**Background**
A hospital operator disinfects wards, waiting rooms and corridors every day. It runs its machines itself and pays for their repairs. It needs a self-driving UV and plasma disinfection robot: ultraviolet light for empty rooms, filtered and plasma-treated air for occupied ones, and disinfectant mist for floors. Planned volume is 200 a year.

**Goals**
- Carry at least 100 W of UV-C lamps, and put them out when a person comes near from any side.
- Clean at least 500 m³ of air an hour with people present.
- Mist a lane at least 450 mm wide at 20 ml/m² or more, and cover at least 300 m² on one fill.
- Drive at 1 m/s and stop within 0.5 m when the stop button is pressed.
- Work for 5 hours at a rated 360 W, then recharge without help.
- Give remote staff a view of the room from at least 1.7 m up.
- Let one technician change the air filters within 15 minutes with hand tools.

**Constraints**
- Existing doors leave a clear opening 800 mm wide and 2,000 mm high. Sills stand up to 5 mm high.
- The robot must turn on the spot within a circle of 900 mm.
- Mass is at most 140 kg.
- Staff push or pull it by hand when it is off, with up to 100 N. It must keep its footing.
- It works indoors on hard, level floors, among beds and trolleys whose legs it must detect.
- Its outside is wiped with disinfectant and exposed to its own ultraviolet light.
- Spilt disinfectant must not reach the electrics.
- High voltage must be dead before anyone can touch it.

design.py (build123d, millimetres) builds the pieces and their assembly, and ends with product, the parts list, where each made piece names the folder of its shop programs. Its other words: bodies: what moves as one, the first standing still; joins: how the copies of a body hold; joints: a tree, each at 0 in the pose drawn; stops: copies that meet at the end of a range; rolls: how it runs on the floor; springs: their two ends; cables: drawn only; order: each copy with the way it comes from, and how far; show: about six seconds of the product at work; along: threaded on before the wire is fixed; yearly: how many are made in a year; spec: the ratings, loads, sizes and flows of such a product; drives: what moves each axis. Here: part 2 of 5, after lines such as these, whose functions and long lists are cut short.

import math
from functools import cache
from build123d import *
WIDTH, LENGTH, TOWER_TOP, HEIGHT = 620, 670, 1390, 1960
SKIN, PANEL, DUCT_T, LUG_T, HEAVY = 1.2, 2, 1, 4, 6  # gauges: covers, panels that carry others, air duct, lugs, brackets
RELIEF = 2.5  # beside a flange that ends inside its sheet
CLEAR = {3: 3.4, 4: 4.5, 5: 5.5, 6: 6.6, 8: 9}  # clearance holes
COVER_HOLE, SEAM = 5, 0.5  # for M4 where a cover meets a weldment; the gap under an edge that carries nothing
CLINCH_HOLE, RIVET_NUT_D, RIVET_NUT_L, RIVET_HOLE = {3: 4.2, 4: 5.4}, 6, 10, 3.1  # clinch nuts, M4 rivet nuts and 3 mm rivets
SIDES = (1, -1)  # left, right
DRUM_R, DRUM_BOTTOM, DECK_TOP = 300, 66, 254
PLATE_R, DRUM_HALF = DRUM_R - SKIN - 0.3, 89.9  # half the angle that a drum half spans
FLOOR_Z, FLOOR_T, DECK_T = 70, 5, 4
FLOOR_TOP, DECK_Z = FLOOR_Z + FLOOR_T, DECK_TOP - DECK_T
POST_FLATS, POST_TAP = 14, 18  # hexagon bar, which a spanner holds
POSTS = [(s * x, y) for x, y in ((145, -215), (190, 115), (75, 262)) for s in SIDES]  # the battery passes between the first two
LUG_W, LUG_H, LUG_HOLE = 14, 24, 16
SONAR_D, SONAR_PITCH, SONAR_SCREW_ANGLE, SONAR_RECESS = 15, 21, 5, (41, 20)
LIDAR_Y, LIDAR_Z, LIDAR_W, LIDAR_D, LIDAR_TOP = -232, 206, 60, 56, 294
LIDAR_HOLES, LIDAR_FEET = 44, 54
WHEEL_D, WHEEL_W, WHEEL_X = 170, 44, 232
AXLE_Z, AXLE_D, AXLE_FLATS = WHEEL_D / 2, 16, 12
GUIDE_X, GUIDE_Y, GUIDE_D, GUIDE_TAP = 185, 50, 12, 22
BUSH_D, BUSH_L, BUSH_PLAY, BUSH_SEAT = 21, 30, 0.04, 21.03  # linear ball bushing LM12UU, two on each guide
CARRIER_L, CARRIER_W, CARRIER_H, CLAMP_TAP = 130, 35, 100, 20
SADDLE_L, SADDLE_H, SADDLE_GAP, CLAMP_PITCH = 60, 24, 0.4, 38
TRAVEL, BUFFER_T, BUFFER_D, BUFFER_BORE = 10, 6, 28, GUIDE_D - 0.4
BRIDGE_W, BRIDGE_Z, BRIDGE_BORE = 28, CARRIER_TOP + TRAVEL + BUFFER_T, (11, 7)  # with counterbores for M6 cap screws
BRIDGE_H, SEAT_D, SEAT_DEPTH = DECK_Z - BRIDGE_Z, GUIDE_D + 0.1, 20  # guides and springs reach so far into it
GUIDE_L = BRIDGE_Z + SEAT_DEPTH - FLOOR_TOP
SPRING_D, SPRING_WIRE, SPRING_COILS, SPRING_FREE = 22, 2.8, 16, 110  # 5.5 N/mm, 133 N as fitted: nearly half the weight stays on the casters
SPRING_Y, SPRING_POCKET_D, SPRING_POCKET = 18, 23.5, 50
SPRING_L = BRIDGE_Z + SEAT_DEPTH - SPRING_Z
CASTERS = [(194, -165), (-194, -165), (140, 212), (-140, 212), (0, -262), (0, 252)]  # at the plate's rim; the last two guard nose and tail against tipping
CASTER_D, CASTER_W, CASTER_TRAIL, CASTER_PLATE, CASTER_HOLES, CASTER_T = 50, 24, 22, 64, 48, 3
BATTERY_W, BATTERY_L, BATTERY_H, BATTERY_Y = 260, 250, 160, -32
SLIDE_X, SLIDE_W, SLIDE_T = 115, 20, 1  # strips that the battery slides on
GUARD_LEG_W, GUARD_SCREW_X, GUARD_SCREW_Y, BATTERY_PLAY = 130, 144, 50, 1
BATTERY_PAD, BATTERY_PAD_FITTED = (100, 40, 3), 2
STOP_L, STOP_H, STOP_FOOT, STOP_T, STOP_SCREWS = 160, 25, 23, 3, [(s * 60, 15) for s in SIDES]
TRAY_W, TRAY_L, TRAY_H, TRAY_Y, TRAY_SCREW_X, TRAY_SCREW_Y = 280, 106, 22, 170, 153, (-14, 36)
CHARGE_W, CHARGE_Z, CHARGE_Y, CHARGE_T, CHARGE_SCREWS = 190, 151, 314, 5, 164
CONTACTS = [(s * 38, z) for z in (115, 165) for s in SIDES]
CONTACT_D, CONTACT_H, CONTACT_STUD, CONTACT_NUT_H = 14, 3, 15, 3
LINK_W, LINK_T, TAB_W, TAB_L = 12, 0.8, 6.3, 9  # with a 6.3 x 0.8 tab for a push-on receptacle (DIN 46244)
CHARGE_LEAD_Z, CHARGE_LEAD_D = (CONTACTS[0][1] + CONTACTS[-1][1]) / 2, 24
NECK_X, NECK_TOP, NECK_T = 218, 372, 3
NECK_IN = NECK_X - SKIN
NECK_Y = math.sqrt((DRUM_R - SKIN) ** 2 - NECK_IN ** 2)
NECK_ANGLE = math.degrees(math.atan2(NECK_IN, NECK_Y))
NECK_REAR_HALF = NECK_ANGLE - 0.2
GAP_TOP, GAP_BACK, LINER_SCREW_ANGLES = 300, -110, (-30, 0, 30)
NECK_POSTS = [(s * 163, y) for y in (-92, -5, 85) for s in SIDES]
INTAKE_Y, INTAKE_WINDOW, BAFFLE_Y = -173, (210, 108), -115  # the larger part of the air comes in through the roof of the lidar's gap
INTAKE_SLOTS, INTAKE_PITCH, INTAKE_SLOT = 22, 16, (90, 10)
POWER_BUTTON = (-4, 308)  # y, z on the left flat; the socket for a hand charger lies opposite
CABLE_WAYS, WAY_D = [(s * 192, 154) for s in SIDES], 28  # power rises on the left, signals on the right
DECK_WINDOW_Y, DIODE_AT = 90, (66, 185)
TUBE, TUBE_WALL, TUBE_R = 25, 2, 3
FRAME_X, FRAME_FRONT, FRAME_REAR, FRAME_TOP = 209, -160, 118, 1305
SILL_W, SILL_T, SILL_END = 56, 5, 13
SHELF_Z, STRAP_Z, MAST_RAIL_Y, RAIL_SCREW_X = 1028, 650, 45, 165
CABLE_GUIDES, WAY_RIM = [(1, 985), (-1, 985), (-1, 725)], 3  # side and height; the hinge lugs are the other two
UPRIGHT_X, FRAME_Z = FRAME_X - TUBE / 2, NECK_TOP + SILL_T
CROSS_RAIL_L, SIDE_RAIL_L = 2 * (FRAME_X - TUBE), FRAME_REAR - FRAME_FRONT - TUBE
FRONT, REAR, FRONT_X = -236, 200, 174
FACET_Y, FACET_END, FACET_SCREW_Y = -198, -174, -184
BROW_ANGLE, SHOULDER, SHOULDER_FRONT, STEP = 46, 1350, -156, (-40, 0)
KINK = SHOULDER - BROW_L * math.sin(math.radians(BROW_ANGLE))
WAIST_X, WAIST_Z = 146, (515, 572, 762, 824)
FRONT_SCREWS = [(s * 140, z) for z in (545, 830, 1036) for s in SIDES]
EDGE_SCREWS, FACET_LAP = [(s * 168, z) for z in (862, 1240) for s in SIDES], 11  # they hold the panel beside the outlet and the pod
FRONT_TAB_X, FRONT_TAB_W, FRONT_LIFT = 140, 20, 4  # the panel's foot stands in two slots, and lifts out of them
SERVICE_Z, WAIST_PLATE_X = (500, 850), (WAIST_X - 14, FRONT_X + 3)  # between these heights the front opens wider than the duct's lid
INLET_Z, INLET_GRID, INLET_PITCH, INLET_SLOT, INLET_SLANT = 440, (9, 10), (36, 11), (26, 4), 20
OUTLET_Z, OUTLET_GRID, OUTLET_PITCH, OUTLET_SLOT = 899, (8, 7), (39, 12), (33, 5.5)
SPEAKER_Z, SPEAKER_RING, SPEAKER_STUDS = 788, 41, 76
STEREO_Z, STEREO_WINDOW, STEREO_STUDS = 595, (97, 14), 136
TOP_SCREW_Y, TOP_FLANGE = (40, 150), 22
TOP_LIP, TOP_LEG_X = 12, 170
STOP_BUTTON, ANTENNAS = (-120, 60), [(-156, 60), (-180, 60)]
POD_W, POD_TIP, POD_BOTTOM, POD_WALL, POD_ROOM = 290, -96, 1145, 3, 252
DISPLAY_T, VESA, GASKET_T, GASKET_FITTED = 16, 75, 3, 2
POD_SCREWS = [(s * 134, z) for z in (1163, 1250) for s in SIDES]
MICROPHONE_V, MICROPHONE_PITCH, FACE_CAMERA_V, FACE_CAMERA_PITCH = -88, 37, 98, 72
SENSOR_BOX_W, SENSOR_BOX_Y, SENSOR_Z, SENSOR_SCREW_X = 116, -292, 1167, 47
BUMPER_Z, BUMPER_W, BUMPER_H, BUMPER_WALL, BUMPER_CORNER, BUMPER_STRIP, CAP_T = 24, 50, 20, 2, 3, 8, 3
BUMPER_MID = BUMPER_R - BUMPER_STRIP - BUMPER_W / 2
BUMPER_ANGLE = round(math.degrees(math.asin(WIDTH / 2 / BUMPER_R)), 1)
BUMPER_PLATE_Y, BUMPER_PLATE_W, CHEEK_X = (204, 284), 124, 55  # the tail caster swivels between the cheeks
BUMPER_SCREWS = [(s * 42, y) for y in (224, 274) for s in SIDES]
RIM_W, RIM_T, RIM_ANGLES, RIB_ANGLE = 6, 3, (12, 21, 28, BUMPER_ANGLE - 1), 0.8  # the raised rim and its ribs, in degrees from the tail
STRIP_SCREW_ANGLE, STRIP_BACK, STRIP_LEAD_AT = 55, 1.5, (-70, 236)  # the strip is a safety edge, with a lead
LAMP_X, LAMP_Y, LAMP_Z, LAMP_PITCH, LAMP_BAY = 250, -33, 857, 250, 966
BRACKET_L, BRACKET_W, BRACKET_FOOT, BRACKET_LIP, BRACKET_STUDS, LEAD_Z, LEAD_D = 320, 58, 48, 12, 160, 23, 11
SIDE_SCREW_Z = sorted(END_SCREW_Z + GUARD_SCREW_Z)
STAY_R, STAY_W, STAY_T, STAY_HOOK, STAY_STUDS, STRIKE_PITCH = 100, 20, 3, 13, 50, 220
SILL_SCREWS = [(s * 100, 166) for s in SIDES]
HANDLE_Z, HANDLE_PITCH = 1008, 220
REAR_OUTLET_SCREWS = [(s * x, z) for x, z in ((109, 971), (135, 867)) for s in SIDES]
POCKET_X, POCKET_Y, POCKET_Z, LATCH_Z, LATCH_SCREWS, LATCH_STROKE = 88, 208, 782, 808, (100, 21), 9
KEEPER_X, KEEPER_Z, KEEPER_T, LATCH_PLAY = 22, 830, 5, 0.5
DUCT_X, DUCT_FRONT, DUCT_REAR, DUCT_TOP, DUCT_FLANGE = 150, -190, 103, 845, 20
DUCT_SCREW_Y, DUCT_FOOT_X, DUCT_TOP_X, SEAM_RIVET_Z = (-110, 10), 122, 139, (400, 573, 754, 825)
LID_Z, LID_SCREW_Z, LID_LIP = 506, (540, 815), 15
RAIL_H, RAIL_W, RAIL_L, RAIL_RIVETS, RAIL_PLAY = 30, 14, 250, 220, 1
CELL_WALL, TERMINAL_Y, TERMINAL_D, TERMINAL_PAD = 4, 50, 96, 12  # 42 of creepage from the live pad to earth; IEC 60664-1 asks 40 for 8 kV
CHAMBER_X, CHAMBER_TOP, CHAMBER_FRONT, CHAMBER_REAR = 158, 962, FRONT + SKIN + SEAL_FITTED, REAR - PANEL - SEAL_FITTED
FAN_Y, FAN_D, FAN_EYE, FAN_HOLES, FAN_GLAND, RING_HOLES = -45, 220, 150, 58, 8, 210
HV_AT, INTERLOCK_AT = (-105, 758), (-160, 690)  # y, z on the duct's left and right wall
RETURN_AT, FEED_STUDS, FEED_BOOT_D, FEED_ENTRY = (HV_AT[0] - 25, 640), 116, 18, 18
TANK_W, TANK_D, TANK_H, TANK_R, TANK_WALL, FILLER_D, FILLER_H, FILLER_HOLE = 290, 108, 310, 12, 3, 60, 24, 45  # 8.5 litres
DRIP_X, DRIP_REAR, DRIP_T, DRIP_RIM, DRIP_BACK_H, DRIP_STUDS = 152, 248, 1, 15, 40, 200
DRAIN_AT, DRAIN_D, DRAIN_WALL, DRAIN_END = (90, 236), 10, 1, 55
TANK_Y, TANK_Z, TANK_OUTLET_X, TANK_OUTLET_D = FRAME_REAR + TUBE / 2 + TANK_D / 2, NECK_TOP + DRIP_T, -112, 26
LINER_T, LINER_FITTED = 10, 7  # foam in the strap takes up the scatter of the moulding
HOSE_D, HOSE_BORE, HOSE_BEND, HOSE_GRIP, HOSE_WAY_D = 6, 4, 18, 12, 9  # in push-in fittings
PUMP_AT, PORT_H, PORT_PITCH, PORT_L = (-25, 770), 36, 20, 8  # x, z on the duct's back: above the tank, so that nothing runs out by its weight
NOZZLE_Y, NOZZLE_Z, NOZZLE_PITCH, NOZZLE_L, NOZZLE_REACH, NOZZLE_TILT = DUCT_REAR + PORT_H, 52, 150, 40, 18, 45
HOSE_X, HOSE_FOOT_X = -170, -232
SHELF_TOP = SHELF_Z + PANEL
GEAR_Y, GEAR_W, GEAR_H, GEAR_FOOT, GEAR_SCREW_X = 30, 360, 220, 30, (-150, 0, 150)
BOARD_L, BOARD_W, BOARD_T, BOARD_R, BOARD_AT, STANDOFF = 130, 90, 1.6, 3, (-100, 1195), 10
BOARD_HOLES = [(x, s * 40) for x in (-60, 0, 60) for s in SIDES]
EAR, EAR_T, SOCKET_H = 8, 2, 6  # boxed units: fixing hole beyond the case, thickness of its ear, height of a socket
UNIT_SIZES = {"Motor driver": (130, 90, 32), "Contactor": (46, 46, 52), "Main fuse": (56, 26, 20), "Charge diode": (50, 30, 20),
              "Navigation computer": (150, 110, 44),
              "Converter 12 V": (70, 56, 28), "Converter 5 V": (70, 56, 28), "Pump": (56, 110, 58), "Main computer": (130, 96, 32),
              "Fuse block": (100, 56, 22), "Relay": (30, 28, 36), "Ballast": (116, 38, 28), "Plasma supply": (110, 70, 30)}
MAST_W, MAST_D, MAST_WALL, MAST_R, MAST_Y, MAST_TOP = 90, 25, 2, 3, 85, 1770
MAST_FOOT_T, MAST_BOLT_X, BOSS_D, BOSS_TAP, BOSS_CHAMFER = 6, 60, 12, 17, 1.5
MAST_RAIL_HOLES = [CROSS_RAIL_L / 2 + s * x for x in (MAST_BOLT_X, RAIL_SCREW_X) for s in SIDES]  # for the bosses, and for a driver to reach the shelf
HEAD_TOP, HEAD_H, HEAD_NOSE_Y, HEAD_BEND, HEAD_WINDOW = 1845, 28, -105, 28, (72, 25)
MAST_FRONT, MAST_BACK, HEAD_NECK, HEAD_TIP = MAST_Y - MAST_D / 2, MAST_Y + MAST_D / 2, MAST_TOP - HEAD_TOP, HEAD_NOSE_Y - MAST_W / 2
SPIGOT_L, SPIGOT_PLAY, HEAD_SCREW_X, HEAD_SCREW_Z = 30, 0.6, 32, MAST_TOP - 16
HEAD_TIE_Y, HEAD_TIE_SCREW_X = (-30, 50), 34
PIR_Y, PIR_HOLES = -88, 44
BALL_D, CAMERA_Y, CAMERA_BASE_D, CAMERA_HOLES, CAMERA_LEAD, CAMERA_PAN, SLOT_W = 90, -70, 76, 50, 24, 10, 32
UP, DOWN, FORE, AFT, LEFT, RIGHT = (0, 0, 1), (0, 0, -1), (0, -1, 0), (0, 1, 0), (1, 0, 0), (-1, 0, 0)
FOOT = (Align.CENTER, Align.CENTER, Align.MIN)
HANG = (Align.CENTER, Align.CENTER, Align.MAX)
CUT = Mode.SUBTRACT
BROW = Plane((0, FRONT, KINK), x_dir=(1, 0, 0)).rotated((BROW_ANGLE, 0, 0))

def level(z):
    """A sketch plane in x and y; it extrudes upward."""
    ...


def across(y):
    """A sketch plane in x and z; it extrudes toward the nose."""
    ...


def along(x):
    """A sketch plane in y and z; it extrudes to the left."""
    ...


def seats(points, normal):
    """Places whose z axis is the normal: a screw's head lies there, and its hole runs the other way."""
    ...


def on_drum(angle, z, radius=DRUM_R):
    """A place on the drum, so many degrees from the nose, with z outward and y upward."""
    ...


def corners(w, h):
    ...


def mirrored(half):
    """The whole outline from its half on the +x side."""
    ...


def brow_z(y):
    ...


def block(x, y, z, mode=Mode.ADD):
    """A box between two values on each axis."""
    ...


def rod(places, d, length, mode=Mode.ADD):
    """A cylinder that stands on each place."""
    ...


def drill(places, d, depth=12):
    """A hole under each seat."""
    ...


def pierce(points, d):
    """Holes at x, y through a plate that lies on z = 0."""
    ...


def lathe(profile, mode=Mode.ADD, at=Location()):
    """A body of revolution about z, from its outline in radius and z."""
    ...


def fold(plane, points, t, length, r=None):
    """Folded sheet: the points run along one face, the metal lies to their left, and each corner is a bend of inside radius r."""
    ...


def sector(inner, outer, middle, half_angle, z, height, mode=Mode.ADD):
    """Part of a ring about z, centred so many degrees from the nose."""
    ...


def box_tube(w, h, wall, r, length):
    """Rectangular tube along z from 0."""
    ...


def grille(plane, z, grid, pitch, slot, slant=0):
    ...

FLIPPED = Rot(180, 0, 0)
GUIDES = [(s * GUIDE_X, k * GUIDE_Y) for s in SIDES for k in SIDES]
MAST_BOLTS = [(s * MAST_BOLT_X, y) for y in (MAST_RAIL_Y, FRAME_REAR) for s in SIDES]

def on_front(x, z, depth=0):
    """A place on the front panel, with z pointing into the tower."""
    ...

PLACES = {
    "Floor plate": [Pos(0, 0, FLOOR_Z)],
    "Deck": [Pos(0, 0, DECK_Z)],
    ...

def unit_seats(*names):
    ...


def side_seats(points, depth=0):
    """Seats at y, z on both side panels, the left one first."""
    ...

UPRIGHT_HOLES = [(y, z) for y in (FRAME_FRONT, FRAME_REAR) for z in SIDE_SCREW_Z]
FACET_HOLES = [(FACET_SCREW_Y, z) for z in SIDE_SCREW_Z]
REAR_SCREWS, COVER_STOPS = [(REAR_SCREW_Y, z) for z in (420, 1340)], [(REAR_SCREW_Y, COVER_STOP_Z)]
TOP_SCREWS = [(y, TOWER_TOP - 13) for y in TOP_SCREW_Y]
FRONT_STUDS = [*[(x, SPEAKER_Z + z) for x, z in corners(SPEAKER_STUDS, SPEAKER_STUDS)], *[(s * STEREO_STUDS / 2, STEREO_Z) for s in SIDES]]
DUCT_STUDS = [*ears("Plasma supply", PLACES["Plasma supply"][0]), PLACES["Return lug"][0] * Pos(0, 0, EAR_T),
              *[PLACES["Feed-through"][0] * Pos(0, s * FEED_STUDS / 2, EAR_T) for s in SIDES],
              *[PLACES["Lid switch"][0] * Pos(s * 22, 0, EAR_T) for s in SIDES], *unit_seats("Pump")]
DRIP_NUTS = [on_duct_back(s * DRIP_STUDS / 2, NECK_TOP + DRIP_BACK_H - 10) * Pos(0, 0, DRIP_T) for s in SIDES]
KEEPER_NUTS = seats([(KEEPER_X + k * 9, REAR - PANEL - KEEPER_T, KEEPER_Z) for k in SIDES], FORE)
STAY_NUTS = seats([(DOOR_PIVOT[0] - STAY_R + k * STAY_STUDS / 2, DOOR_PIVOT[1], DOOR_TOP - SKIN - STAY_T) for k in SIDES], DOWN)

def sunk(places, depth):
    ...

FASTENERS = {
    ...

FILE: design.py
    "Front screw": ("ISO7380 M3x6", seats([(x, FRONT, z) for x, z in FRONT_SCREWS + EDGE_SCREWS], FORE)),
    "Front stud": ("STUD M3x8", [on_front(x, z) for x, z in FRONT_STUDS]),
    "Front nut": ("ISO10511 M3", [on_front(x, z, SKIN + EAR_T) for x, z in FRONT_STUDS]),
    "Pod insert": ("INSERT M4x8", [on_front(x, z) for x, z in POD_SCREWS]),
    "Pod screw": ("ISO7380 M4x8", [on_front(x, z, SKIN) for x, z in POD_SCREWS]),
    "Display screw": ("ISO7380 M4x8", [PLACES["Display clamp"][0] * Pos(x, y, 0) * FLIPPED for x, y in corners(VESA, VESA)]),
    "Sensor screw": ("ISO7380 M3x10", seats([(s * SENSOR_SCREW_X, SENSOR_BOX_Y, SENSOR_Z) for s in SIDES], FORE)),
    "Antenna nut": ("ISO4035 M6", seats([(x, y, TOWER_TOP - PANEL) for x, y in ANTENNAS], DOWN)),
    "Sill screw": ("ISO7380 M4x6", seats([(x, y, SHELF_TOP + PANEL) for x, y in SILL_SCREWS], UP)),
    "Handle screw": ("ISO7380 M5x12", seats([(s * HANDLE_PITCH / 2, REAR - PANEL, HANDLE_Z) for s in SIDES], FORE)),
    "Outlet screw": ("ISO7380 M3x5", seats([(x, REAR + SKIN, z) for x, z in REAR_OUTLET_SCREWS], AFT)),
    "Pivot screw": ("ISO7380 M4x8", [at * FLIPPED for at in sunk(PLACES["Pivot bush"][:2], PANEL)]),
    "Hinge screw": ("ISO7380 M4x12", [at * FLIPPED for at in sunk(PLACES["Pivot bush"][2:], HEAVY)]),
    "Stay stud": ("STUD M4x10", sunk(STAY_NUTS, STAY_T + SKIN)),
    "Stay nut": ("ISO10511 M4", STAY_NUTS),
    "Latch screw": ("ISO7380 M3x5", seats([(x, POCKET_Y, LATCH_Z + z) for x, z in corners(*LATCH_SCREWS)], AFT)),
    "Keeper stud": ("STUD M4x12", sunk(KEEPER_NUTS, KEEPER_T + PANEL)),
    "Keeper nut": ("ISO10511 M4", KEEPER_NUTS),
    "Mast bolt": ("ISO4762 M6x20", seats([(x, y, FRAME_TOP + MAST_FOOT_T) for x, y in MAST_BOLTS], UP)),
    "Head screw": ("ISO7380 M4x6", seats([(s * HEAD_SCREW_X, MAST_BACK, HEAD_SCREW_Z) for s in SIDES], AFT)),
    "Head plate screw": ("ISO7380 M3x6", seats([(s * HEAD_TIE_SCREW_X, y, HEAD_TOP - HEAD_H - PANEL) for y in HEAD_TIE_Y for s in SIDES], DOWN)),
    "Head sensor screw": ("ISO7380 M3x8", seats([(s * PIR_HOLES / 2, PIR_Y, HEAD_TOP - HEAD_H) for s in SIDES], UP)),
    "Camera screw": ("ISO7380 M3x8", seats([(s * CAMERA_HOLES / 2, CAMERA_Y, HEAD_TOP - PANEL) for s in SIDES], DOWN)),
}
CLINCHED = {  # self-clinching nuts in sheet that is too thin to tap: thread, grip from the screw's head to the sheet's far face, screws
    "Tray nut": (4, EAR_T + PANEL, "Tray unit screw"),
    "Charge box nut": (4, CHARGE_T + PANEL, "Charge plate screw"),
    "Neck top nut": (4, DUCT_T + NECK_T, "Duct foot screw"),
    "Lid nut": (4, 2 * DUCT_T, "Lid screw"),
    "Chamber nut": (4, 2 * DUCT_T, "Chamber screw"),
    "Ring nut": (4, 2 * DUCT_T, "Ring screw"),
    "Roof nut": (4, SKIN + DUCT_T, "Roof screw"),
    "Shelf nut": (4, 2 * PANEL, "Ballast screw", "Gear plate screw", "Sill screw"),
    "Gear nut": (4, EAR_T + PANEL, "Gear unit screw"),
    "Lap nut": (3, SKIN + PANEL, "Front screw"),
    "Rear nut": (4, SKIN + PANEL, "Rear screw", "Cover stop screw"),
    "Outlet nut": (3, SKIN + PANEL, "Outlet screw"),
    "Top nut": (4, SKIN + PANEL, "Top screw"),
    "Spigot nut": (4, MAST_WALL + PANEL, "Head screw"),
}
FASTENERS |= {nut: (f"CLINCH M{d}", [at * FLIPPED for screw in screws for at in sunk(FASTENERS[screw][1], grip)]) for nut,
              (d, grip, *screws) in CLINCHED.items()}
PLACES |= {name: places for name, (_, places) in FASTENERS.items()}
PLACES["Rivet nut"] = [*side_seats(UPRIGHT_HOLES, -SKIN), *sunk(PLACES["Shelf screw"], PANEL), *sunk(PLACES["Strap screw"], SKIN)]


def row(xs, y, z, way):
    return seats([(x, y, z) for x in xs], way)


def on_top(name, *xs, y=0):
    return row(xs, y, UNIT_SIZES[name][2], UP)


def on_flank(name, side, z, *xs):
    return row(xs, side * UNIT_SIZES[name][1] / 2, z, (0, side, 0))


# Keyed sockets of the bought units, each in its unit's own frame
SOCKETS = {
    "Battery": row((118, 94, 70, 40, 14, -14, -90), BATTERY_L / 2, 120 - SLIDE_T, AFT),  # tower minus, plus, drive minus, switch, charge plus and minus, data
    "Motor driver": on_top("Motor driver", -48, -24, 0, 24, 48),  # right motor, CAN, left motor, minus, plus
    "Contactor": [*on_top("Contactor", -11, 11), *row((21,), 0, 30, LEFT)],  # out, in, coil
    "Main fuse": [*on_top("Main fuse", -18, 18), *on_flank("Main fuse", -1, 12, 18)],  # in, out to the drives, out to the tower
    "Charge diode": [*on_flank("Charge diode", -1, 12, 0), *on_flank("Charge diode", 1, 12, -8, 14)],  # from the contacts, to the battery, from the socket
    "Charge socket": row((0,), -3, -24, FORE),
    "Navigation computer": on_flank("Navigation computer", 1, 30, -54, -30, 0, 54),  # Ethernet, CAN, lidar, supply
    "Pump": row((22,), 35, 30, LEFT),
    "Lidar": row((0,), LIDAR_W / 2, 20, AFT),
    "Sonar": [*row((32,), 0, -14, LEFT), *row((-32,), 0, -14, RIGHT)],  # the bus, in and out
    "Power button": row((0,), -3, -29.5, FORE),
    "Stop button": row((0,), 0, -42, DOWN),
    "Plasma supply": [*on_flank("Plasma supply", 1, FEED_ENTRY, 35, -35),
                      *row((UNIT_SIZES["Plasma supply"][0] / 2,), RETURN_AT[0] - HV_AT[0], 8, LEFT)],  # high voltage, supply, return
    "Lid switch": row((0,), 14, 10, AFT),
    "Ballast": [*on_top("Ballast", 44, y=-8), *on_top("Ballast", 44, y=8),
                *on_top("Ballast", -28, -44)],  # supply in and onward, lower and upper end of the lamp
    "Main computer": [*on_flank("Main computer", 1, 14, -51, -34, -17, 0, 17, 34, 51), *on_flank("Main computer", -1, 14, 17, 34, 51)],
    "Fuse block": [*on_top("Fuse block", 40, 24, 8, -8, -24, -40, y=20), *on_top("Fuse block", -40, -16, y=-20)],  # six ways, plus, minus
    "Relay": [*on_top("Relay", 8, -8, y=-7), *on_top("Relay", -8, 8, y=7)],  # coil with mirror contact, in, two outputs
    **dict.fromkeys(("Converter 12 V", "Converter 5 V"), on_top("Converter 12 V", -24, 8, 24)),  # in, two outputs
    "Display": row((0,), 0, -DISPLAY_T, DOWN),
    "Microphone array": row((66,), MICROPHONE_V + 5, -4, DOWN),
    "Face camera": row((0,), FACE_CAMERA_V, -8, DOWN),
    "Presence sensor": row((0,), 0, -14, DOWN),
    "Speaker": row((-25,), 0, 28, RIGHT),
    "Stereo camera": row((-55,), 0, 14, RIGHT),
}


NOZZLE_JET = Rot(NOZZLE_TILT - 180, 0, 0)
PUMP_PORTS = on_flank("Pump", -1, PORT_H, -PORT_PITCH / 2, PORT_PITCH / 2)  # inlet, outlet


def under(piece, *names):
    """The seats of these fasteners, as the first copy of the piece sees them."""
    back = PLACES[piece][0].inverse()
    return [back * at for name in names for at in PLACES[name]]


def plan(*names):
    """Where these copies stand, in x and y."""
    return [(at.position.X, at.position.Y) for name in names for at in PLACES[name]]


# Chassis

def make_floor_plate():
    with BuildPart() as plate:
        with BuildSketch():
            Circle(PLATE_R)
            with Locations(*[(s * WHEEL_X, 0) for s in SIDES]):
                RectangleRounded(WHEEL_W + 14, WHEEL_D + 14, 8, mode=CUT)
            with Locations(*[(s * (GUIDE_X + 4), 0) for s in SIDES]):
                RectangleRounded(CARRIER_W + 16, SADDLE_L + 8, 4, mode=CUT)
            with Locations(*[(s * (GUIDE_X - 30), 0) for s in SIDES]):  # under the motor cable
                RectangleRounded(40, 24, 4, mode=CUT)
            with Locations((0, BATTERY_Y)), GridLocations(115, 100, 2, 2):  # cooling under the battery
                RectangleRounded(95, 80, 12, mode=CUT)
        extrude(amount=FLOOR_T)
        pierce(POSTS, CLEAR[8])
        pierce(GUIDES, CLEAR[6])
        pierce(plan("Caster screw", "Bumper screw", "Battery stop screw"), 5)
        pierce(plan("Battery guard screw", "Tray screw"), 4)
        pierce(plan("Nozzle screw"), CLEAR[4])
        pierce([(HOSE_FOOT_X, NOZZLE_Y), STRIP_LEAD_AT], HOSE_WAY_D)
        pierce(plan("Drain tube"), DRAIN_D + 3)
    return plate.part


def make_deck():
    with BuildPart() as deck:
        with BuildSketch():
            Circle(PLATE_R)
            with Locations((0, DECK_WINDOW_Y)):  # cooling and cable windows
                RectangleRounded(150, 66, 12, mode=CUT)
            with Locations(*[(s * 122, -10) for s in SIDES]):
                RectangleRounded(44, 150, 12, mode=CUT)
        extrude(amount=DECK_T)
        pierce(POSTS + NECK_POSTS, CLEAR[8])
        pierce(plan("Bridge screw"), CLEAR[6])
        pierce(plan("Deck unit screw", "Lidar bracket screw"), 4)
        pierce([(0, LIDAR_Y)], LIDAR_D + 4)
        pierce(CABLE_WAYS, WAY_D)
        pierce([(HOSE_X, NOZZLE_Y)], HOSE_WAY_D)
        pierce(plan("Drain tube"), DRAIN_D + 3)
    return deck.part


def make_cover_lug():
    with BuildPart() as lug:
        block((-LUG_W / 2, LUG_W / 2), (-LUG_HOLE, LUG_H - LUG_HOLE), (-LUG_T, 0))
        fillet(lug.edges().filter_by(Axis.Z).group_by(Axis.Y)[-1], 3)
        drill([Location()], 4)
    return lug.part


def spacer(length):
    r = POST_FLATS / 2
    with BuildPart() as post:
        with BuildSketch():
            RegularPolygon(r, 6, major_radius=False)
        extrude(amount=length)
        lathe([(0, 0), (r - 0.2, 0), (r + 2, 2.2), (r + 2, length - 2.2), (r - 0.2, length), (0, length)], Mode.INTERSECT)
        drill([FLIPPED, Pos(0, 0, length)], 8, POST_TAP)
    return post.part


def make_post():
    return spacer(DECK_Z - FLOOR_TOP)


def make_neck_post():
    return spacer(NECK_TOP - NECK_T - DECK_TOP)


def make_guide():
    with BuildPart() as guide:
        rod([(0, 0, 0)], GUIDE_D, GUIDE_L)
        chamfer(guide.edges().filter_by(GeomType.CIRCLE), 0.5)
        drill([FLIPPED, Pos(0, 0, GUIDE_L)], 6, GUIDE_TAP)
    return guide.part


def make_guide_bridge():
    """Joins the tops of two guides. Two long screws draw it down on the springs, so that the deck goes on unloaded."""
    guides, springs = ([(0, k * y, 0) for k in SIDES] for y in (GUIDE_Y, SPRING_Y))
    with BuildPart() as bridge:
        Box(BRIDGE_W, CARRIER_L, BRIDGE_H, align=FOOT)
        rod(guides, SEAT_D, SEAT_DEPTH, CUT)
        chamfer(bridge.edges().filter_by(GeomType.CIRCLE).group_by(Axis.Z)[0], 0.5)
        rod(guides, CLEAR[6], BRIDGE_H, CUT)
        drill([Pos(at) * Pos(0, 0, BRIDGE_H) for at in guides], *BRIDGE_BORE)
        rod(springs, SPRING_POCKET_D, SEAT_DEPTH, CUT)
        rod(springs, 6, BRIDGE_H, CUT)
    return bridge.part


def make_buffer():
    with BuildPart() as buffer:
        rod([(0, 0, 0)], BUFFER_D, BUFFER_T)
        pierce([(0, 0)], BUFFER_BORE)
    return buffer.part


def make_spring():
    with BuildPart() as spring:
        rod([(0, 0, 0)], SPRING_D, SPRING_L)
        rod([(0, 0, 0)], SPRING_D - 2 * SPRING_WIRE, SPRING_L, CUT)
    return spring.part


def make_carrier():
    """A ball bushing lies flush in each end of each bore; the two bores set the guides' spacing before their screws are tightened."""
    with BuildPart() as carrier:
        Box(CARRIER_W, CARRIER_L, CARRIER_H, align=FOOT)
        rod([(0, k * GUIDE_Y, 0) for k in SIDES], BUSH_SEAT, CARRIER_H, CUT)
        chamfer(carrier.edges().filter_by(GeomType.CIRCLE), 0.5)
        drill([Pos(0, k * SPRING_Y, CARRIER_H) for k in SIDES], SPRING_POCKET_D, SPRING_POCKET)
        rod([(0, k * CLAMP_PITCH / 2, 0) for k in SIDES], 8, CLAMP_TAP, CUT)
    return carrier.part


def make_saddle():
    """Draws the axle's flats against the carrier; its slot is shallower than the axle, so that the screws squeeze."""
    with BuildPart() as saddle:
        Box(CARRIER_W, SADDLE_L, SADDLE_H, align=FOOT)
        block((-CARRIER_W, CARRIER_W), (-AXLE_D / 2 - 0.05, AXLE_D / 2 + 0.05), (SADDLE_H + SADDLE_GAP - AXLE_FLATS, SADDLE_H), CUT)
        pierce([(0, k * CLAMP_PITCH / 2) for k in SIDES], CLEAR[8])
    return saddle.part


def make_battery_guard():
    """A tunnel that holds the battery down; the battery slides out toward the nose."""
    x, top, foot = BATTERY_W / 2 + BATTERY_PLAY, SLIDE_T + BATTERY_H + BATTERY_PAD_FITTED, GUARD_SCREW_X + 10
    with BuildPart() as guard:
        fold(across(GUARD_LEG_W / 2), [(-foot, 0), (-x, 0), (-x, top), (x, top), (x, 0), (foot, 0)], SKIN, GUARD_LEG_W)
        block((-BATTERY_W, BATTERY_W), (-BATTERY_Y - 12, -BATTERY_Y + 12), (0, 15), CUT)  # for the motor cables
        drill(under("Battery guard", "Battery guard screw"), CLEAR[4])
    return guard.part


def make_battery_stop():
    with BuildPart() as stop:
        fold(along(-STOP_L / 2), [(0, STOP_H), (0, 0), (STOP_FOOT, 0)], STOP_T, STOP_L)
        pierce(STOP_SCREWS, CLEAR[5])
    return stop.part


def make_power_tray():
    x = TRAY_W / 2 - PANEL
    with BuildPart() as tray:
        fold(across(TRAY_L / 2), [(-TRAY_SCREW_X - 9, 0), (-x, 0), (-x, TRAY_H - PANEL), (x, TRAY_H - PANEL), (x, 0), (TRAY_SCREW_X + 9, 0)], PANEL, TRAY_L)
        drill(under("Power tray", "Tray screw"), CLEAR[4])
        drill(under("Power tray", "Tray nut"), CLINCH_HOLE[4])
        rod(under("Power tray", "Nozzle screw"), 10, PANEL, CUT)  # round the heads of the outer nozzles' screws
    return tray.part


def make_lidar_bracket():
    x, top = LIDAR_W / 2 + 10, DECK_Z - LIDAR_Z - PANEL
    with BuildPart() as bracket:
        fold(across(LIDAR_W / 2), [(-LIDAR_FEET - 9, top), (-x, top), (-x, -PANEL), (x, -PANEL), (x, top), (LIDAR_FEET + 9, top)], PANEL, LIDAR_W)
        drill(under("Lidar bracket", "Lidar screw"), CLEAR[3])
        drill(under("Lidar bracket", "Lidar bracket screw"), CLEAR[4])
    return bracket.part


def drum_half(middle, cable_way):
    with BuildPart() as half:
        sector(DRUM_R - SKIN, DRUM_R, middle, DRUM_HALF, DRUM_BOTTOM, DECK_TOP - DRUM_BOTTOM)
        with BuildSketch(*PLACES["Sonar"]):
            SlotOverall(*SONAR_RECESS)
        extrude(amount=5, both=True, mode=CUT)
        drill(PLACES["Sonar screw"], CLEAR[3])
        drill(PLACES["Drum screw"], COVER_HOLE)
        if cable_way:
            drill([on_drum(middle, CHARGE_LEAD_Z)], CHARGE_LEAD_D)
    return half.part


def make_drum_front():
    return drum_half(0, cable_way=False)


def make_drum_rear():
    return drum_half(180, cable_way=True)


def make_charge_box():
    half, flat = CHARGE_W / 2, CHARGE_W / 2 - 2 * PANEL - 0.5
    wall_y = math.sqrt(DRUM_R ** 2 - (half - PANEL) ** 2)
    with BuildPart() as box:
        fold(level(CHARGE_Z - flat), [(half, wall_y), (half, CHARGE_Y), (-half, CHARGE_Y), (-half, wall_y)], PANEL, 2 * flat)
        fold(along(-flat), [(wall_y, CHARGE_Z - half), (CHARGE_Y, CHARGE_Z - half), (CHARGE_Y, CHARGE_Z + half), (wall_y, CHARGE_Z + half)], PANEL, 2 * flat)
        rod([(0, 0, 0)], 2 * DRUM_R, DECK_TOP, CUT)
        with BuildSketch(across(CHARGE_Y)):
            with Locations((0, CHARGE_LEAD_Z)):
                RectangleRounded(116, 90, 10)
        extrude(amount=PANEL, mode=CUT)
        drill(PLACES["Charge box nut"], CLINCH_HOLE[4])
    return box.part


def make_charge_plate():
    with BuildPart() as plate:
        with BuildSketch():
            RectangleRounded(CHARGE_W - 8, CHARGE_W - 8, 4)
        extrude(amount=CHARGE_T)
        pierce(corners(CHARGE_SCREWS, CHARGE_SCREWS), CLEAR[4])
        drill(under("Charge plate", "Charge contact"), CLEAR[6])
    return plate.part


def make_charge_contact():
    r = CONTACT_D / 2
    with BuildPart() as contact:
        lathe([(0, -CONTACT_STUD), (2.3, -CONTACT_STUD), (3, 0.7 - CONTACT_STUD), (3, -3), (2.3, -3), (2.3, 0), (r, 0), (r, CONTACT_H - 1), (r - 1, CONTACT_H),
               (0, CONTACT_H)])
    return contact.part


def make_contact_link():
    """Joins the two contacts of a pole, between their nuts, and takes the lead on its tab."""
    pitch = CONTACTS[-1][1] - CONTACTS[0][1]
    with BuildPart() as link:
        with BuildSketch():
            SlotCenterToCenter(pitch, LINK_W, rotation=90)
            Rectangle(LINK_W / 2 + TAB_L, TAB_W, align=(Align.MAX, Align.CENTER))
            chamfer(vertices().group_by(Axis.X)[0], 1)
        extrude(amount=LINK_T)
        pierce([(0, s * pitch / 2) for s in SIDES], CLEAR[6])
    return link.part


BUMPER_SECTION = Rot(0, 0, 90 - BUMPER_ANGLE) * Plane.XZ.location * Pos(BUMPER_MID, 0)


def make_bumper_tube():
    with BuildPart() as tube:
        with BuildSketch(BUMPER_SECTION):
            RectangleRounded(BUMPER_W, BUMPER_H, BUMPER_CORNER)
            RectangleRounded(BUMPER_W - 2 * BUMPER_WALL, BUMPER_H - 2 * BUMPER_WALL, BUMPER_CORNER - BUMPER_WALL, mode=CUT)
        revolve(axis=Axis.Z, revolution_arc=2 * BUMPER_ANGLE)
        drill(under("Bumper tube", "Strip screw"), 3, STRIP_BACK + BUMPER_WALL + 1)
    return tube.part


def make_bumper_rim():
    """Lies on the tube, from a cheek to the end; its windows leave a rim and two ribs."""
    inner, outer = (BUMPER_MID + s * (BUMPER_CORNER - BUMPER_W / 2) for s in SIDES)
    root, tip = RIM_ANGLES[0], RIM_ANGLES[-1]
    with BuildPart() as rim:
        sector(inner, outer, 180 - (root + tip) / 2, (tip - root + RIB_ANGLE) / 2, 0, RIM_T)
        for a, b in zip(RIM_ANGLES, RIM_ANGLES[1:]):
            sector(inner + RIM_W, outer - RIM_W, 180 - (a + b) / 2, (b - a - RIB_ANGLE) / 2, 0, RIM_T, CUT)
        fillet(rim.edges().filter_by(Axis.Z), 2)
    return rim.part


def make_bumper_plate():
    """Its notch is open to the rear, so that the bumper goes on round the tail caster."""
    notch = CASTER_PLATE / 2 + 2
    with BuildPart() as plate:
        block((-BUMPER_PLATE_W / 2, BUMPER_PLATE_W / 2), BUMPER_PLATE_Y, (0, FLOOR_T))
        block((-notch, notch), (CASTERS[-1][1] - notch, BUMPER_PLATE_Y[1] + 1), (0, FLOOR_T), CUT)
        fillet(plate.edges().filter_by(Axis.Z), 4)
        pierce(BUMPER_SCREWS, CLEAR[5])
    return plate.part


def make_bumper_cheek():
    """Runs from the bumper's plate, under the charge box, onto the tube."""
    (front, rear), high, deck = BUMPER_PLATE_Y, FLOOR_Z - FLOOR_T, BUMPER_Z + BUMPER_H
    face, under_box = math.sqrt((BUMPER_MID - BUMPER_W / 2) ** 2 - (CHEEK_X + HEAVY / 2) ** 2), CHARGE_Z - CHARGE_W / 2 - 2
    with BuildPart() as cheek:
        with BuildSketch(along(0)):
            Polygon((front, high), (front, high - 8), (rear - 8, BUMPER_Z + 4), (face, BUMPER_Z + 4), (face, deck), (face + 30, deck), (face + 20, under_box),
                    (rear + 8, under_box), (rear, high), align=None)
        extrude(amount=HEAVY)
    return cheek.part


# Neck

def make_neck_top():
    with BuildPart() as top:
        with BuildSketch():
            Circle(DRUM_R - SKIN)
            Rectangle(2 * NECK_IN, 2 * DRUM_R, mode=Mode.INTERSECT)
            with Locations((0, INTAKE_Y)):
                RectangleRounded(*INTAKE_WINDOW, 12, mode=CUT)
            with Locations(*[(s * FRONT_TAB_X, FRONT + SKIN) for s in SIDES]):
                Rectangle(FRONT_TAB_W + 2, NECK_T, mode=CUT)
        extrude(amount=NECK_T)
        pierce(NECK_POSTS, CLEAR[8])
        pierce(plan("Neck top nut"), CLINCH_HOLE[4])
        pierce(CABLE_WAYS, WAY_D)
        pierce([(HOSE_X, NOZZLE_Y)], HOSE_WAY_D)
        pierce(plan("Drain tube"), DRAIN_D + 8)  # with room for its weld
    return top.part


def make_neck_front():
    with BuildPart() as wall:
        sector(DRUM_R - SKIN, DRUM_R, 0, NECK_ANGLE, GAP_TOP, NECK_TOP - GAP_TOP)
        drill(PLACES["Liner screw"], COVER_HOLE)
    return wall.part


def make_neck_rear():
    with BuildPart() as wall:
        sector(DRUM_R - SKIN, DRUM_R, 180, NECK_REAR_HALF, DECK_TOP + SEAM, NECK_TOP - DECK_TOP - SEAM)
        drill(PLACES["Neck screw"], COVER_HOLE)
    return wall.part


def neck_side():
    with BuildPart() as side:
        with BuildSketch(along(0)):
            Polygon((-NECK_Y, GAP_TOP), (GAP_BACK, GAP_TOP), (GAP_BACK, DECK_TOP + SEAM), (NECK_Y, DECK_TOP + SEAM), (NECK_Y, NECK_TOP),
                    (-NECK_Y, NECK_TOP), align=None)
            with Locations(POWER_BUTTON):
                Circle(22.3 / 2, mode=CUT)  # IEC 60947-5-1, size D22
        extrude(amount=SKIN)
    return side.part


def make_neck_left():
    return neck_side()


def make_neck_right():
    return neck_side()


def make_gap_liner():
    """Roof and back wall of the lidar's gap."""
    x = NECK_IN - 0.3
    with BuildPart() as liner:
        fold(along(-x), [(-DRUM_R, GAP_TOP), (GAP_BACK, GAP_TOP), (GAP_BACK, DECK_TOP)], SKIN, 2 * x)
        rod([(0, 0, 0)], 2 * PLATE_R, NECK_TOP, Mode.INTERSECT)
        with BuildSketch(level(GAP_TOP)):
            with Locations((0, INTAKE_Y)), GridLocations(INTAKE_PITCH, 0, INTAKE_SLOTS, 1):
                SlotOverall(*INTAKE_SLOT, rotation=90)
        extrude(amount=SKIN, mode=CUT)
    return liner.part


def make_neck_baffle():
    """Parts the air intake from the base, so that the fan draws no spray through the electrics"""
    with BuildPart() as baffle:
        Box(2 * (NECK_IN - SEAM), SKIN, NECK_TOP - NECK_T - GAP_TOP - SKIN - SEAM, align=HANG)
    return baffle.part


# Tower frame

def make_sill():
    with BuildPart() as sill:
        block((-SILL_W, 0), (FRAME_FRONT - SILL_END, FRAME_REAR + SILL_END), (0, SILL_T))
        fillet(sill.edges().filter_by(Axis.Z), 3)
        pierce([(x - FRAME_X, y) for x, y in NECK_POSTS if x > 0], CLEAR[8])
    return sill.part


def frame_tube(length, places, d, depth=TUBE_WALL + 1):
    """A length of the frame's tube, with holes from its +x face."""
    with BuildPart() as tube:
        box_tube(TUBE, TUBE, TUBE_WALL, TUBE_R, length)
        drill(seats([(TUBE / 2, 0, z) for z in places], (1, 0, 0)), d, depth)
    return tube.part


def make_upright():
    return frame_tube(FRAME_TOP - FRAME_Z, [z - FRAME_Z for z in SIDE_SCREW_Z], RIVET_NUT_D)


def make_side_rail():
    return frame_tube(SIDE_RAIL_L, [SIDE_RAIL_L / 2], 3.5)  # the hole vents it for welding


def make_cross_rail():
    return frame_tube(CROSS_RAIL_L, [CROSS_RAIL_L / 2 + s * RAIL_SCREW_X for s in SIDES], RIVET_NUT_D)


def make_mast_rail():
    return frame_tube(CROSS_RAIL_L, MAST_RAIL_HOLES, BOSS_D + 0.1, TUBE + 1)


def make_mast_boss():
    """Welded through the rail, so that the bolt doesn't crush the tube; the weld in its chamfer is dressed flush."""
    with BuildPart() as boss:
        rod([(0, 0, 0)], BOSS_D, TUBE)
        chamfer(boss.edges().filter_by(GeomType.CIRCLE).sort_by(Axis.Z)[-1], BOSS_CHAMFER)
        drill([Pos(0, 0, TUBE)], 6, BOSS_TAP)
    return boss.part


def make_cable_guide():
    """An eye on a rear upright; the harness is tied above it."""
    with BuildPart() as guide:
        with BuildSketch():
            Circle(WAY_D / 2 + WAY_RIM)
            Rectangle(TUBE - 2 * TUBE_R, CABLE_WAYS[0][1] - FRAME_REAR - TUBE / 2, align=(Align.CENTER, Align.MAX))
            Circle(WAY_D / 2, mode=CUT)
        extrude(amount=HEAVY)
    return guide.part


# Air unit. The duct's seams are closed with sealant. Its foot is open to the tower, so the fan also draws the control compartment's warm air.

def duct_side(s):
    """A side wall, with a foot, a top flange and a lip for the lid."""
    x, lip, rear, corner = s * DUCT_X, s * (DUCT_X + DUCT_FLANGE), DUCT_REAR - 2 * DUCT_T, 2 * DUCT_T + 0.5
    with BuildPart() as side:
        fold(level(NECK_TOP + corner), [(lip, DUCT_FRONT + DUCT_T), (x, DUCT_FRONT + DUCT_T), (x, DUCT_FRONT + 10)][::s], DUCT_T,
             DUCT_TOP - NECK_TOP - 2 * corner)
        fold(across(rear), [(s * (DUCT_FOOT_X - 10), NECK_TOP), (x, NECK_TOP), (x, DUCT_TOP), (s * (DUCT_TOP_X - 9), DUCT_TOP)][::s], DUCT_T,
             rear - DUCT_FRONT - 2 * corner)
        drill(PLACES["Duct foot screw"], CLEAR[4])
        drill(PLACES["Lid nut"] + PLACES["Chamber nut"], CLINCH_HOLE[4])
        drill(PLACES["Rail rivet"] + PLACES["Seam rivet"], RIVET_HOLE)
        drill(DUCT_STUDS, 3)
        if s > 0:
            drill(PLACES["Feed-through"], TERMINAL_D + 0.4)
        else:  # for the plunger of the lid switch
            block((lip, x - 6), (DUCT_FRONT, DUCT_FRONT + DUCT_T), (INTERLOCK_AT[1] - 4, INTERLOCK_AT[1] + 4), CUT)
    return side.part


def make_duct_left():
    return duct_side(1)


def make_duct_right():
    return duct_side(-1)


def make_duct_back():
    x, edge = DUCT_X + DUCT_T, DUCT_REAR - DUCT_FLANGE
    with BuildPart() as back:
        fold(level(NECK_TOP), [(x, edge), (x, DUCT_REAR), (-x, DUCT_REAR), (-x, edge)], DUCT_T, DUCT_TOP - NECK_TOP)
        drill(PLACES["Seam rivet"], RIVET_HOLE)
        drill(unit_seats("Pump") + DRIP_NUTS, 3)
        rod(PLACES["Key peg"], 4, DUCT_T, CUT)
    return back.part


def make_duct_rail():
    with BuildPart() as rail:
        fold(across(RAIL_L / 2), [(-RAIL_W, 0), (0, 0), (0, RAIL_H), (-RAIL_W, RAIL_H)], DUCT_T, RAIL_L)
        drill(seats([(0, k * RAIL_RIVETS / 2, RAIL_H / 2) for k in SIDES], (1, 0, 0)), RIVET_HOLE)
    return rail.part


def make_duct_lid():
    """Shuts the duct's front and presses the lid switch; filters and cell slide out when it and the front panel are off."""
    x = DUCT_X + DUCT_FLANGE
    with BuildPart() as lid:
        fold(along(-x), [(DUCT_FRONT - LID_LIP, LID_Z), (DUCT_FRONT, LID_Z), (DUCT_FRONT, DUCT_TOP - SEAM)], DUCT_T, 2 * x)
        drill(PLACES["Lid screw"], COVER_HOLE)
    return lid.part

def make_outlet_chamber():
    top = CHAMBER_TOP - 1.5
    with BuildPart() as chamber:
        fold(across(CHAMBER_REAR), [(-CHAMBER_X, top), (-CHAMBER_X, DUCT_TOP), (CHAMBER_X, DUCT_TOP), (CHAMBER_X, top)], DUCT_T, CHAMBER_REAR - CHAMBER_FRONT)
        drill(PLACES["Inlet ring"], FAN_EYE + 36)
        drill(PLACES["Chamber screw"], COVER_HOLE)
        drill(PLACES["Ring nut"] + PLACES["Roof nut"], CLINCH_HOLE[4])
    return chamber.part


def make_fan_roof():
    x, top = CHAMBER_X + SKIN, CHAMBER_TOP + SKIN
    with BuildPart() as roof:
        fold(across(CHAMBER_REAR), [(x, top - 20), (x, top), (-x, top), (-x, top - 20)], SKIN, CHAMBER_REAR - CHAMBER_FRONT)
        drill(PLACES["Fan screw"] + PLACES["Roof screw"], CLEAR[4])
        drill([Pos(0, FAN_Y, top)], 14)  # for the motor's cable gland, which shuts it
    return roof.part


# Control compartment and tank

def make_shelf():
    x = CROSS_RAIL_L / 2 - 2
    with BuildPart() as shelf:
        with BuildSketch():
            Polygon(*mirrored([(x, FRAME_FRONT - 15), (x, FRAME_REAR + 15), (x - 30, FRAME_REAR + 30), (x - 30, REAR - 6)]), align=None)
            fillet(vertices(), 4)
        extrude(amount=PANEL)
        pierce(plan("Shelf screw"), COVER_HOLE)
        pierce(plan("Shelf nut"), CLINCH_HOLE[4])
    return shelf.part


def make_gear_plate():
    with BuildPart() as plate:
        fold(along(-GEAR_W / 2), [(GEAR_Y - GEAR_FOOT, SHELF_TOP), (GEAR_Y, SHELF_TOP), (GEAR_Y, SHELF_TOP + GEAR_H)], PANEL, GEAR_W)
        drill(PLACES["Gear plate screw"], CLEAR[4])
        drill(PLACES["Gear nut"], CLINCH_HOLE[4])
        rod(PLACES["Standoff"], CLINCH_HOLE[3], PANEL, CUT)
    return plate.part


def make_io_board():
    with BuildPart() as board:
        with BuildSketch():
            RectangleRounded(BOARD_L, BOARD_W, BOARD_R)
            with Locations(*BOARD_HOLES):
                Circle(1.6, mode=CUT)
        extrude(amount=BOARD_T)
    return board.part


def tank_body(wall):
    """The tank's outside, or the room that lies so far within it."""
    with BuildPart() as body:
        with BuildSketch(level(wall)):
            Rectangle(TANK_W - 2 * wall, TANK_D - 2 * wall)
            with Locations(*[(0, s * (TANK_D / 2 + 34)) for s in SIDES]):  # a groove stiffens each broad face
                Circle(40 + wall, mode=CUT)
            fillet(vertices(), TANK_R + 6 - wall)
        extrude(amount=TANK_H - 2 * wall)
        fillet(body.edges().filter_by(Plane.XY), TANK_R - wall)
        rod([(0, 0, TANK_H - 10)], FILLER_D - 2 * wall, FILLER_H + 10 - wall)
        rims = body.edges().filter_by(GeomType.CIRCLE).filter_by(lambda edge: abs(edge.radius - FILLER_D / 2 + wall) < 0.01).sort_by(Axis.Z)
        fillet(rims[-1], 6 - wall)
        fillet(rims[0], 4 + wall)
    return body.part


def make_tank():
    outside, room = tank_body(0), tank_body(TANK_WALL)
    with BuildPart() as tank:
        add(outside)
        add(room, mode=CUT)
        drill([Pos(0, 0, TANK_H + FILLER_H)], FILLER_HOLE, 6)
        drill([Pos(TANK_OUTLET_X, 0, TANK_H)], TANK_OUTLET_D, 6)
    return tank.part


def make_drip_tray():
    """Lies under tank, filler and pump, and drains to the floor. Its walls meet at the corners, which are welded shut."""
    relief, inner = 2 * DRIP_T + 0.3, DRIP_X - DRIP_T - 0.1
    with BuildPart() as tray:
        fold(along(relief - DRIP_X), [(DUCT_REAR, DRIP_BACK_H), (DUCT_REAR, 0), (DRIP_REAR, 0), (DRIP_REAR, DRIP_RIM)], DRIP_T, 2 * (DRIP_X - relief))
        fold(across(DRIP_REAR - relief), [(-DRIP_X, DRIP_RIM), (-DRIP_X, 0), (DRIP_X, 0), (DRIP_X, DRIP_RIM)], DRIP_T, DRIP_REAR - DUCT_REAR - 2 * relief)
        block((-inner, inner), (DUCT_REAR, DUCT_REAR + DRIP_T), (relief, DRIP_BACK_H))
        block((-inner, inner), (DRIP_REAR - DRIP_T, DRIP_REAR), (relief, DRIP_RIM))
        for s in SIDES:
            block((s * (DRIP_X - DRIP_T), s * DRIP_X), (DUCT_REAR + DRIP_T, DRIP_REAR - DRIP_T), (relief, DRIP_RIM))
        pierce(plan("Drain tube"), DRAIN_D - 2 * DRAIN_WALL)
        drill([Pos(0, 0, -NECK_TOP) * at for at in DRIP_NUTS], COVER_HOLE)
    return tray.part


def make_drain_tube():
    with BuildPart() as tube:
        rod([(0, 0, 0)], DRAIN_D, NECK_TOP - DRAIN_END)
        rod([(0, 0, 0)], DRAIN_D - 2 * DRAIN_WALL, NECK_TOP - DRAIN_END, CUT)
    return tube.part


def make_tank_strap():
    """Goes round the tank, and presses it against the cross rail with a foam liner."""
    x, y, rail = TANK_W / 2 + LINER_FITTED, TANK_D / 2 + LINER_FITTED, -TANK_D / 2
    with BuildPart() as strap:
        fold(level(-TUBE / 2), [(-RAIL_SCREW_X - 10, rail), (-x, rail), (-x, y), (x, y), (x, rail), (RAIL_SCREW_X + 10, rail)], SKIN, TUBE)
        drill(under("Tank strap", "Strap screw"), COVER_HOLE)
    return strap.part


# Tower skins

def make_side_panel():
    front = FACET_Y + 2
    with BuildPart() as panel:
        with BuildSketch(along(0)):
            Polygon((front, NECK_TOP), (REAR, NECK_TOP), (REAR, TOWER_TOP), (STEP[1], TOWER_TOP), (STEP[0], SHOULDER), (SHOULDER_FRONT, SHOULDER),
                    (front, brow_z(front)), align=None)
            with Locations(*UPRIGHT_HOLES, *FACET_HOLES, *REAR_SCREWS, *COVER_STOPS, *TOP_SCREWS):
                Circle(COVER_HOLE / 2, mode=CUT)
            with Locations((LAMP_Y, LAMP_Z)), GridLocations(0, 400, 1, 2):  # windows that the reflector shuts
                RectangleRounded(180, 340, 15, mode=CUT)
        extrude(amount=SKIN)
        drill(under("Side panel", "Bracket nut"), CLEAR[4])
        rod(under("Side panel", "Lamp grommet"), LEAD_D, 6, CUT)
    return panel.part


def make_left_facet():
    """The blue corner. Its front flange carries the white panel, and is cut away before the duct's lid."""
    y, inner = FRONT + SKIN, Vector(FRONT_X + 2, FRONT + SKIN)
    outer = Vector(FRAME_X, FACET_Y)
    way, width = (outer - inner).normalized(), (outer - inner).length
    low, high = KINK - 1.5, brow_z(FACET_Y - 2) - 4
    face = Plane(inner, x_dir=way, z_dir=(way.Y, -way.X, 0))
    lap, reach, tab = FRONT_X - FACET_LAP, WAIST_PLATE_X[0], FRONT_SCREWS[-1][1]
    with BuildPart() as facet:
        fold(level(NECK_TOP), [(reach, y), inner, outer, (FRAME_X, FACET_END)], PANEL, high - NECK_TOP)
        with BuildSketch(face):
            Polygon((-60, low), (3, low), (width - 3, high), (width - 3, high + 1), (-60, high + 1), align=None)
            Polygon((-60, SERVICE_Z[0]), (3, SERVICE_Z[0]), (3, SERVICE_Z[1]), (-60, SERVICE_Z[1]), align=None)
        extrude(amount=60, both=True, mode=CUT)
        with BuildSketch(across(y)):
            for z0, z1 in ((NECK_TOP - 1, tab - 12), (tab + 12, high)):
                Polygon((0, z0), (lap, z0), (lap, z1), (0, z1), align=None)
        extrude(amount=-PANEL, mode=CUT)
        drill(PLACES["Lap nut"], CLINCH_HOLE[3])
        drill(PLACES["Facet nut"], CLINCH_HOLE[4])
    return facet.part


def make_right_facet():
    left = make_left_facet()
    with BuildPart() as facet:
        add(left)
        mirror(about=Plane.YZ, mode=Mode.REPLACE)
    return facet.part


def make_waist_plate():
    """The blue strip that shows in the white panel's waist. It is screwed to that panel, and comes off with it."""
    (reach, edge), (low, high), lap = WAIST_PLATE_X, (SERVICE_Z[0] + SEAM, SERVICE_Z[1] - FRONT_LIFT - SEAM), FRONT_X - FACET_LAP
    with BuildPart() as plate:
        with BuildSketch(across(PANEL / 2)):
            Polygon((reach, WAIST_Z[0] - 5), (lap, WAIST_Z[0] - 5), (lap, low), (edge, low), (edge, high), (lap, high), (lap, WAIST_Z[3] + 15),
                    (reach, WAIST_Z[3] + 15), align=None)
        extrude(amount=PANEL)
        drill(under("Waist plate", "Lap nut")[:4], CLINCH_HOLE[3])
    return plate.part


def make_front_panel():
    x = FRAME_X - 0.2
    corner = (FACET_Y - FRONT) / math.cos(math.radians(BROW_ANGLE))
    waist = [(FRONT_X, NECK_TOP), *zip((FRONT_X, WAIST_X, WAIST_X, FRONT_X), WAIST_Z), (FRONT_X, KINK + 1)]
    with BuildPart() as panel:
        fold(along(-x), [(SHOULDER_FRONT, SHOULDER), (FRONT, KINK), (FRONT, NECK_TOP + SEAM)], SKIN, 2 * x)
        with BuildSketch(across(FRONT)):
            Polygon(*waist, (x + 1, KINK + 1), (x + 1, NECK_TOP), align=None)
            mirror(about=Plane.YZ)
        extrude(amount=5, both=True, mode=CUT)
        with BuildSketch(BROW):
            Polygon((FRONT_X, -6), (FRONT_X, 4), (x, corner), (x + 1, corner), (x + 1, -6), align=None)
            mirror(about=Plane.YZ)
        extrude(amount=5, both=True, mode=CUT)
        for s in SIDES:
            block((s * FRONT_TAB_X - FRONT_TAB_W / 2, s * FRONT_TAB_X + FRONT_TAB_W / 2), (FRONT, FRONT + SKIN), (NECK_TOP - NECK_T, NECK_TOP + SEAM))
        block((-POD_ROOM / 2 - 1, POD_ROOM / 2 + 1), (FRONT - 1, 0), (POD_BOTTOM + 15, SHOULDER + 1), CUT)
        grille(across(FRONT), INLET_Z, INLET_GRID, INLET_PITCH, INLET_SLOT, INLET_SLANT)
        grille(across(FRONT), OUTLET_Z, OUTLET_GRID, OUTLET_PITCH, OUTLET_SLOT)
        with BuildSketch(across(FRONT)):
            with Locations((0, STEREO_Z)):
                SlotOverall(*STEREO_WINDOW)
            with Locations((0, SPEAKER_Z)):
                with PolarLocations(SPEAKER_RING, 36):
                    Circle(2.5)
                with PolarLocations(10, 8):
                    Circle(1.5)
        extrude(amount=-SKIN, mode=CUT)
        drill(PLACES["Front screw"], 4)  # with room to set the panel
        drill(PLACES["Pod screw"], CLEAR[4])
        drill(PLACES["Front nut"], 3)
    return panel.part


def make_top_cover():
    """Its front edge is turned down, and stands on the front uprights by two legs."""
    x, y0, y1, front = FRAME_X, TOP_SCREW_Y[0] - 20, TOP_SCREW_Y[1] + 20, SHOULDER_FRONT + SKIN
    with BuildPart() as cover:
        fold(along(0.2 - x), [(REAR, TOWER_TOP), (STEP[1], TOWER_TOP), (STEP[0], SHOULDER), (front, SHOULDER), (front, FRAME_TOP + SEAM)], PANEL, 2 * x - 0.4)
        block((-TOP_LEG_X, TOP_LEG_X), (front, front + PANEL), (FRAME_TOP, SHOULDER - TOP_LIP), CUT)
        for s in SIDES:
            block((s * (x - 2 * PANEL - 1), s * x), (y0 - RELIEF, y1 + RELIEF), (TOWER_TOP - PANEL, TOWER_TOP), CUT)
        fold(across(y1), [(x, TOWER_TOP - TOP_FLANGE), (x, TOWER_TOP), (-x, TOWER_TOP), (-x, TOWER_TOP - TOP_FLANGE)], PANEL, y1 - y0)
        with BuildSketch(level(TOWER_TOP)):
            with Locations((0, MAST_Y)):
                RectangleRounded(MAST_W + 2, MAST_D + 2, MAST_R + 1)
        extrude(amount=-PANEL, mode=CUT)
        drill(PLACES["Stop button"], 22.3)  # IEC 60947-5-1, size D22
        drill(PLACES["Antenna"], 6.5)  # SMA bulkhead
        drill(PLACES["Top nut"], CLINCH_HOLE[4])
    return cover.part
